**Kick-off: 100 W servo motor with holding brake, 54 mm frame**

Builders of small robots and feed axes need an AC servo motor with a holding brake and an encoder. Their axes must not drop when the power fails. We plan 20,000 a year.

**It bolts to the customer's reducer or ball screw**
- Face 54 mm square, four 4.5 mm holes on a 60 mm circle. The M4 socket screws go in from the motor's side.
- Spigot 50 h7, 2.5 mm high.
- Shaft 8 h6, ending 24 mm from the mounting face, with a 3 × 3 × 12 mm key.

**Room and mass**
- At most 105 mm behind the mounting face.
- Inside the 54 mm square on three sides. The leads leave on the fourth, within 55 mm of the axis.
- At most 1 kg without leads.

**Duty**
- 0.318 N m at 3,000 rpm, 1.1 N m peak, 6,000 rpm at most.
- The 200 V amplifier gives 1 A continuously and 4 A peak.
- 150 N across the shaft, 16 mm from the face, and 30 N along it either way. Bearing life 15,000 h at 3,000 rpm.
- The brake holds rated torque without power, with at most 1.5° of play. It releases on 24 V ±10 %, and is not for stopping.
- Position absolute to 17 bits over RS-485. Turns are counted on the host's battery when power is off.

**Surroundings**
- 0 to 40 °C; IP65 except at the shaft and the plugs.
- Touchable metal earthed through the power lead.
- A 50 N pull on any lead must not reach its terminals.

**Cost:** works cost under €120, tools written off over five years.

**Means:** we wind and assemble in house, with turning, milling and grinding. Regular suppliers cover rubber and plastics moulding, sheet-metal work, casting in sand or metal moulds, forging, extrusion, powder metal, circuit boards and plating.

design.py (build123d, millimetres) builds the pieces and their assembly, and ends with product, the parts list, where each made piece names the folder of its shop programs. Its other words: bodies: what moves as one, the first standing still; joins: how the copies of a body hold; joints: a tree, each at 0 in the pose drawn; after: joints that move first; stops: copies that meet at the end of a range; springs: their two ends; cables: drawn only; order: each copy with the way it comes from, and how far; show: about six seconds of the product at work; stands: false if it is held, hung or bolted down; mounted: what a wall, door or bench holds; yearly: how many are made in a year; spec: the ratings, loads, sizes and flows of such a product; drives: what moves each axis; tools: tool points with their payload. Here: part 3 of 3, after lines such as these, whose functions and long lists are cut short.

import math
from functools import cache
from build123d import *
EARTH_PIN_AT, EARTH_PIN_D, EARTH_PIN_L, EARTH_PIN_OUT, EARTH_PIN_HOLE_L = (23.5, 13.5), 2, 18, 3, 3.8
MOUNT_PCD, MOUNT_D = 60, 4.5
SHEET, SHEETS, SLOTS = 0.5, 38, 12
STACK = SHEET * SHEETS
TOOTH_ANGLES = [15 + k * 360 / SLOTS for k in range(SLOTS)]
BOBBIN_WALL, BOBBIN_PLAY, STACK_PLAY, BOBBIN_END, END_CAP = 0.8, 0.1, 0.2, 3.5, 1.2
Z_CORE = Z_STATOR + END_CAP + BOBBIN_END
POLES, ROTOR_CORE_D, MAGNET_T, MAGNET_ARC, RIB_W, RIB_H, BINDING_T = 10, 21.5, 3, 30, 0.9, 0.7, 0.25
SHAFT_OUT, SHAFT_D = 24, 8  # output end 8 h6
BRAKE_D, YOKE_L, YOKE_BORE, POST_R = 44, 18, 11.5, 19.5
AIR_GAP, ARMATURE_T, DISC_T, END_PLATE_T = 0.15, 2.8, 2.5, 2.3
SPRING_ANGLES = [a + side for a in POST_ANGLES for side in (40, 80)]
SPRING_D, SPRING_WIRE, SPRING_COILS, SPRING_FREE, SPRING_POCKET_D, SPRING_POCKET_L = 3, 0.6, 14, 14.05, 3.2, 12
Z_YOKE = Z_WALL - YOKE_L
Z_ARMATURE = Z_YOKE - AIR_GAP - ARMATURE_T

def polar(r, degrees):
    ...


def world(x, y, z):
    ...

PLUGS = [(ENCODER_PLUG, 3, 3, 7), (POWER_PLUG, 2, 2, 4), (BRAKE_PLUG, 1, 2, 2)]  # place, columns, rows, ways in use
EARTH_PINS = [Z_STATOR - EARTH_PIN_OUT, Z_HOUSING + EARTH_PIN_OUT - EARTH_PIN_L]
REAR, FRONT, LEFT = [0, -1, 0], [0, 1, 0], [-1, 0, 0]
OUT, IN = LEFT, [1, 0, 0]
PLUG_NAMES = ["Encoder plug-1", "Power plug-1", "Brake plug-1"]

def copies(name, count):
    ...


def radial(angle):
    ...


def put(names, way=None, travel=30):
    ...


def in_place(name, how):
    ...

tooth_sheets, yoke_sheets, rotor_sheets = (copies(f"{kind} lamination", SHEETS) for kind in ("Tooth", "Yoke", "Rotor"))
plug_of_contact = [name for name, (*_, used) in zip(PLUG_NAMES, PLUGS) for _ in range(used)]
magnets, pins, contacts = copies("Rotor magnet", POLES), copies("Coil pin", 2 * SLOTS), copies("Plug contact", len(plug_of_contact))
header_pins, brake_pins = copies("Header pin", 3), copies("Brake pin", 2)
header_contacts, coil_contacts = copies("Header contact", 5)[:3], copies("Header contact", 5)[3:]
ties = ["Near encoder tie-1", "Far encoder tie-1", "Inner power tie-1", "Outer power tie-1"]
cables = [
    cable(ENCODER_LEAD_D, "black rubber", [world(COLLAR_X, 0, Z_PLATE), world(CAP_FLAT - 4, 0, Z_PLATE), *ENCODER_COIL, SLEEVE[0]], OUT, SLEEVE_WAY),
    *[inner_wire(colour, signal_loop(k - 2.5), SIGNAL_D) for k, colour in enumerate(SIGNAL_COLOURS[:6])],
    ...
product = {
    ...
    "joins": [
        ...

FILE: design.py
        *[[name, "Stator body-1", "glue"] for name in copies("Outlet insert", 2)],  # the screw then spreads its knurl into the wall
        *[join for p, c in zip(header_pins, header_contacts)
          for join in ([p, "Power header-1", "press"], [p, "Link board-1", "solder"], [c, "Header plug-1", "press"], [c, p, "press"])],
        ["Header plug-1", "Power header-1", "press"],
        ["Encoder socket-1", "Encoder board-1", "solder"], ["Socket plug-1", "Encoder socket-1", "press"],
        *[[c, plug, "press"] for c, plug in zip(contacts, plug_of_contact)],
        ["Earth pin-1", "Flange-1", "press"], ["Earth pin-2", "Rear housing-1", "press"],
        *[[f"Earth pin-{k + 1}", sheet, "press"] for k, start in enumerate(EARTH_PINS) for n, sheet in enumerate(yoke_sheets) if start < Z_CORE + n * SHEET < start + EARTH_PIN_L - SHEET],
        ["Front bearing inner ring-1", "Shaft-1", "press"], ["Rear bearing inner ring-1", "Shaft-1", "press"],
        ["Key-1", "Shaft-1", "press"], ["Hub key-1", "Shaft-1", "press"],  # N9
        ["Brake hub-1", "Shaft-1", "glue"],  # the key carries the torque, and retaining compound keeps the hub on its shoulder
        ["Brake coil-1", "Brake spool-1", "linked"], ["Coil tape-1", "Brake coil-1", "glue"],

        *[["Brake potting-1", name, "glue"] for name in ("Brake yoke-1", "Brake spool-1", "Coil tape-1")], ["Brake spool-1", "Brake yoke-1", "glue"],
        *[join for p, c in zip(brake_pins, coil_contacts)
          for join in ([p, "Brake socket-1", "press"], [p, "Brake spool-1", "press"], [p, "Brake coil-1", "solder"], [c, "Coil plug-1", "press"], [c, p, "press"])],
        ["Coil plug-1", "Brake socket-1", "press"],
        ["Encoder hub-1", "Shaft-1", "press"],
        ["Encoder disc-1", "Encoder hub-1", "glue"],  # elastic UV glue
        ["Turn magnet-1", "Encoder hub-1", "glue"],  # neutral-cure silicone in its bore, cured in a centring nest; its face lies dry on the hub's flange
        ["Joint sealant-1", "Rear housing-1", "glue"], ["Cover sealant-1", "Rear housing-1", "glue"], ["Plate sealant-1", "Encoder cover-1", "glue"],
        ["Outlet bush-1", "Outlet block-1", "press"],
        *[[f"Screw cover-{k}", other, "glue"] for k in (1, 2) for other in ("Outlet block-1", f"Outlet screw-{k}")],
    ],
    "joints": [
        # The brake coil pulls the armature, and the springs send it back; it is no axis of the controller.
        {"name": "brake", "type": "slide", "on": "frame", "moves": "armature", "at": world(0, 0, Z_ARMATURE), "axis": REAR, "range": [0, AIR_GAP]},
        {"name": "shaft", "type": "hinge", "on": "frame", "moves": "rotor", "at": world(0, 0, 0), "axis": FRONT, "after": {"brake": AIR_GAP}},
    ],
    "stops": [{"joint": "brake", "at": 0, "between": ["Armature-1", "Friction disc-1"]}, {"joint": "brake", "at": AIR_GAP, "between": ["Armature-1", "Brake yoke-1"]}],
    "springs": [{"copy": f"Brake spring-{k + 1}", "from": ["armature", world(*polar(POST_R, a), Z_YOKE - AIR_GAP)], "to": ["frame", world(*polar(POST_R, a), Z_YOKE + SPRING_POCKET_L)]}
                for k, a in enumerate(SPRING_ANGLES)],
    "drives": [{"joint": "shaft", "by": ["Stator coil-1", "Rotor magnet-1"], "rated": 0.318, "peak": 1.1, "speed": 36000, "brake": True}],
    "tools": [{"on": "Shaft-1", "at": world(0, 0, -SHAFT_OUT * 2 / 3), "payload_kg": 15}],
    "cables": cables,
    "order": [
        *[{"group": f"pole {k}", "steps": [put(f"Bobbin-{k}"), put(pins[2 * k - 2:2 * k], REAR, 6), in_place(f"Stator coil-{k}", "wound")]} for k in range(1, SLOTS + 1)],
        {"group": "header", "steps": [put("Power header-1"), put(header_pins, IN, 6)]},
        {"group": "header plug", "steps": [put("Header plug-1"), put(header_contacts, OUT, 8)]},
        {"group": "brake socket", "steps": [put("Brake socket-1"), put(brake_pins, REAR, 8)]},
        {"group": "coil plug", "steps": [put("Coil plug-1"), put(coil_contacts, FRONT, 8)]},
        {"group": "stator", "steps": [  # each stack is bonded first and goes on as one; listed sheet by sheet
            put(tooth_sheets[0]), *[put(sheet, REAR, 3) for sheet in tooth_sheets[1:]],
            *[put(f"@pole {k + 1}", radial(a), 10) for k, a in enumerate(TOOTH_ANGLES)],
            *[put(sheet, FRONT, STACK + 2 * BOBBIN_END) for sheet in reversed(yoke_sheets)],
            put("Link board-1", REAR, 5),
            put("Stator body-1", REAR, 40),  # it is moulded round them
            put("Earth pin-1", FRONT, EARTH_PIN_L), put("Earth pin-2", REAR, EARTH_PIN_L), put(copies("Outlet insert", 2), LEFT, 5), put("@header", FRONT, 30)]},
        {"group": "rotor", "steps": [
            put("Shaft-1"), *[put(sheet, REAR, 70) for sheet in rotor_sheets],
            *[put(m, radial(k * 360 / POLES), 6) for k, m in enumerate(magnets)], in_place("Magnet binding-1", "wound"),
            put("Hub key-1", [0, 0, 1], 5), put("Brake hub-1", REAR, 38), put(["Front bearing inner ring-1", "Front bearing outer ring-1"], FRONT, 35)]},
        {"group": "brake coil", "steps": [put("Brake spool-1"), put("@brake socket", FRONT, 5), in_place("Brake coil-1", "wound"), in_place("Coil tape-1", "wound")]},
        {"group": "brake", "steps": [  # it is screwed up over a splined gauge, which centres the disc
            put("Brake yoke-1"), put("@brake coil", FRONT, 18), in_place("Brake potting-1", "poured"), put("@coil plug", FRONT, 16),
            put(copies("Brake spring", 6), FRONT, 15), put("Armature-1", FRONT, 5),
            put(copies("Brake post", 3), FRONT, 8), put("Friction disc-1", FRONT, 6), put("End plate-1", FRONT, 5), put(copies("Brake screw", 3), FRONT, 14)]},
        {"group": "code wheel", "steps": [put("Encoder hub-1"), put("Turn magnet-1", FRONT, 6)]},
        # The brake is released through its own lead and turned onto the hub in the open. The housing goes over it, and the rear bearing centres the rotor.
        # The shaft stands with its output end on the anvil while that bearing and the encoder's hub are pressed on; the brake then holds it for the hub's screw.
        {"group": "rear end", "steps": [
            put("@rotor"), put("@brake", REAR, 38), put("Rear housing-1", REAR, 44), put(copies("Yoke screw", 3), REAR, 14),
            put(["Rear bearing inner ring-1", "Rear bearing outer ring-1"], REAR, 14), put("Bearing retainer-1", REAR, 8), put(copies("Retainer screw", 3), REAR, 10),
            put("@code wheel", REAR, 8), put("Hub screw-1", REAR, 8),
            put("Earth terminal-1", FRONT, 8), put("Earth washer-1", FRONT, 8), put("Earth screw-1", FRONT, 12), in_place("Joint sealant-1", "poured")]},
        {"group": "encoder board", "steps": [put("Encoder board-1"), put("Encoder socket-1", REAR, 4)]},
        put("Flange-1"), put("O-ring-1", REAR, 8), put("Wave washer-1", REAR, 10), put("Shim-1", REAR, 10), put("@stator", REAR, 10),
        # A guide takes the output end before the magnets enter the bore. The earth and brake cores, which hang on the rear end, are laid in the stator's notch.
        put("@rear end", REAR, 65), put(copies("Body spring washer", 4), REAR, 36), put(copies("Body screw", 4), REAR, 75),
        # Gasket, anchor, bush and block already hang on the leads; the block slides down over the folded cores.
        put("Outlet gasket-1", LEFT, 10), put("@header plug", LEFT, 8), put("Lead anchor-1", LEFT, 5), put("Outlet bush-1", LEFT, 5),
        put("Outlet block-1", LEFT, 22), put(copies("Outlet screw", 2), LEFT, 22), put(copies("Screw cover", 2), LEFT, 22),
        # With the brake released the shaft turns under a microscope, and the disc is pushed until its track runs true within 0.003 before the glue is cured.
        # The finished motor is then driven from outside: the encoder learns what eccentricity is left, and stores the angle between its zero and the back voltage of phase U.
        put("Encoder disc-1", REAR, 4), put("Encoder base-1", REAR, 12), put("@encoder board", REAR, 5), put(copies("Encoder screw", 3), REAR, 22),
        in_place("Cover sealant-1", "poured"), put("Encoder cover-1", REAR, 20), put(copies("Cover spring washer", 3), REAR, 22), put(copies("Cover screw", 3), REAR, 30),
        # The encoder lead is plugged in through the cover's window, and its loose cores are pushed in after it.
        put("Socket plug-1", LEFT, 16), put("Cable bush-1", LEFT, 8), in_place("Plate sealant-1", "poured"), put("Cable plate-1", LEFT, 8),
        put(copies("Plate washer", 4), LEFT, 5), put(copies("Plate spring washer", 4), LEFT, 5), put(copies("Plate screw", 4), LEFT, 12),
        put("Key-1", [0, 0, 1], 5),
        *[put(name, [round(v, 4) for v in Plane(place).z_dir], 5) for name, (place, *_) in zip(PLUG_NAMES, PLUGS)],
        *[put([c for c, p in zip(contacts, plug_of_contact) if p == name], [round(-v, 4) for v in Plane(place).z_dir], 18)
          for name, (place, *_) in zip(PLUG_NAMES, PLUGS)],
        *[in_place(name, "tied") for name in ties],
    ],
    "show": [{"move": {"brake": AIR_GAP}, "seconds": 0.5}, {"move": {"shaft": 1080}, "seconds": 2.2}, {"move": {"shaft": 990}, "seconds": 0.8},
             {"move": {"shaft": 0}, "seconds": 2}, {"move": {"brake": 0}, "seconds": 0.5}],
    "stands": False, "mounted": ["Flange-1"],  # in use it is bolted on by its flange
    "spec": {
        "grams": 870,
        "volts": 200, "watts": 100, "mates": [["Flange-1", f"PCD {MOUNT_PCD}"]],
        "loads": [{"on": "Shaft-1", "newtons": 150, "way": [0, 0, -1], "at": world(0, 0, -SHAFT_OUT * 2 / 3)},
                  {"on": "Shaft-1", "newtons": 30, "way": REAR, "at": world(0, 0, -SHAFT_OUT)}, {"joint": "shaft", "newton_metres": 1.1}],
    },
}
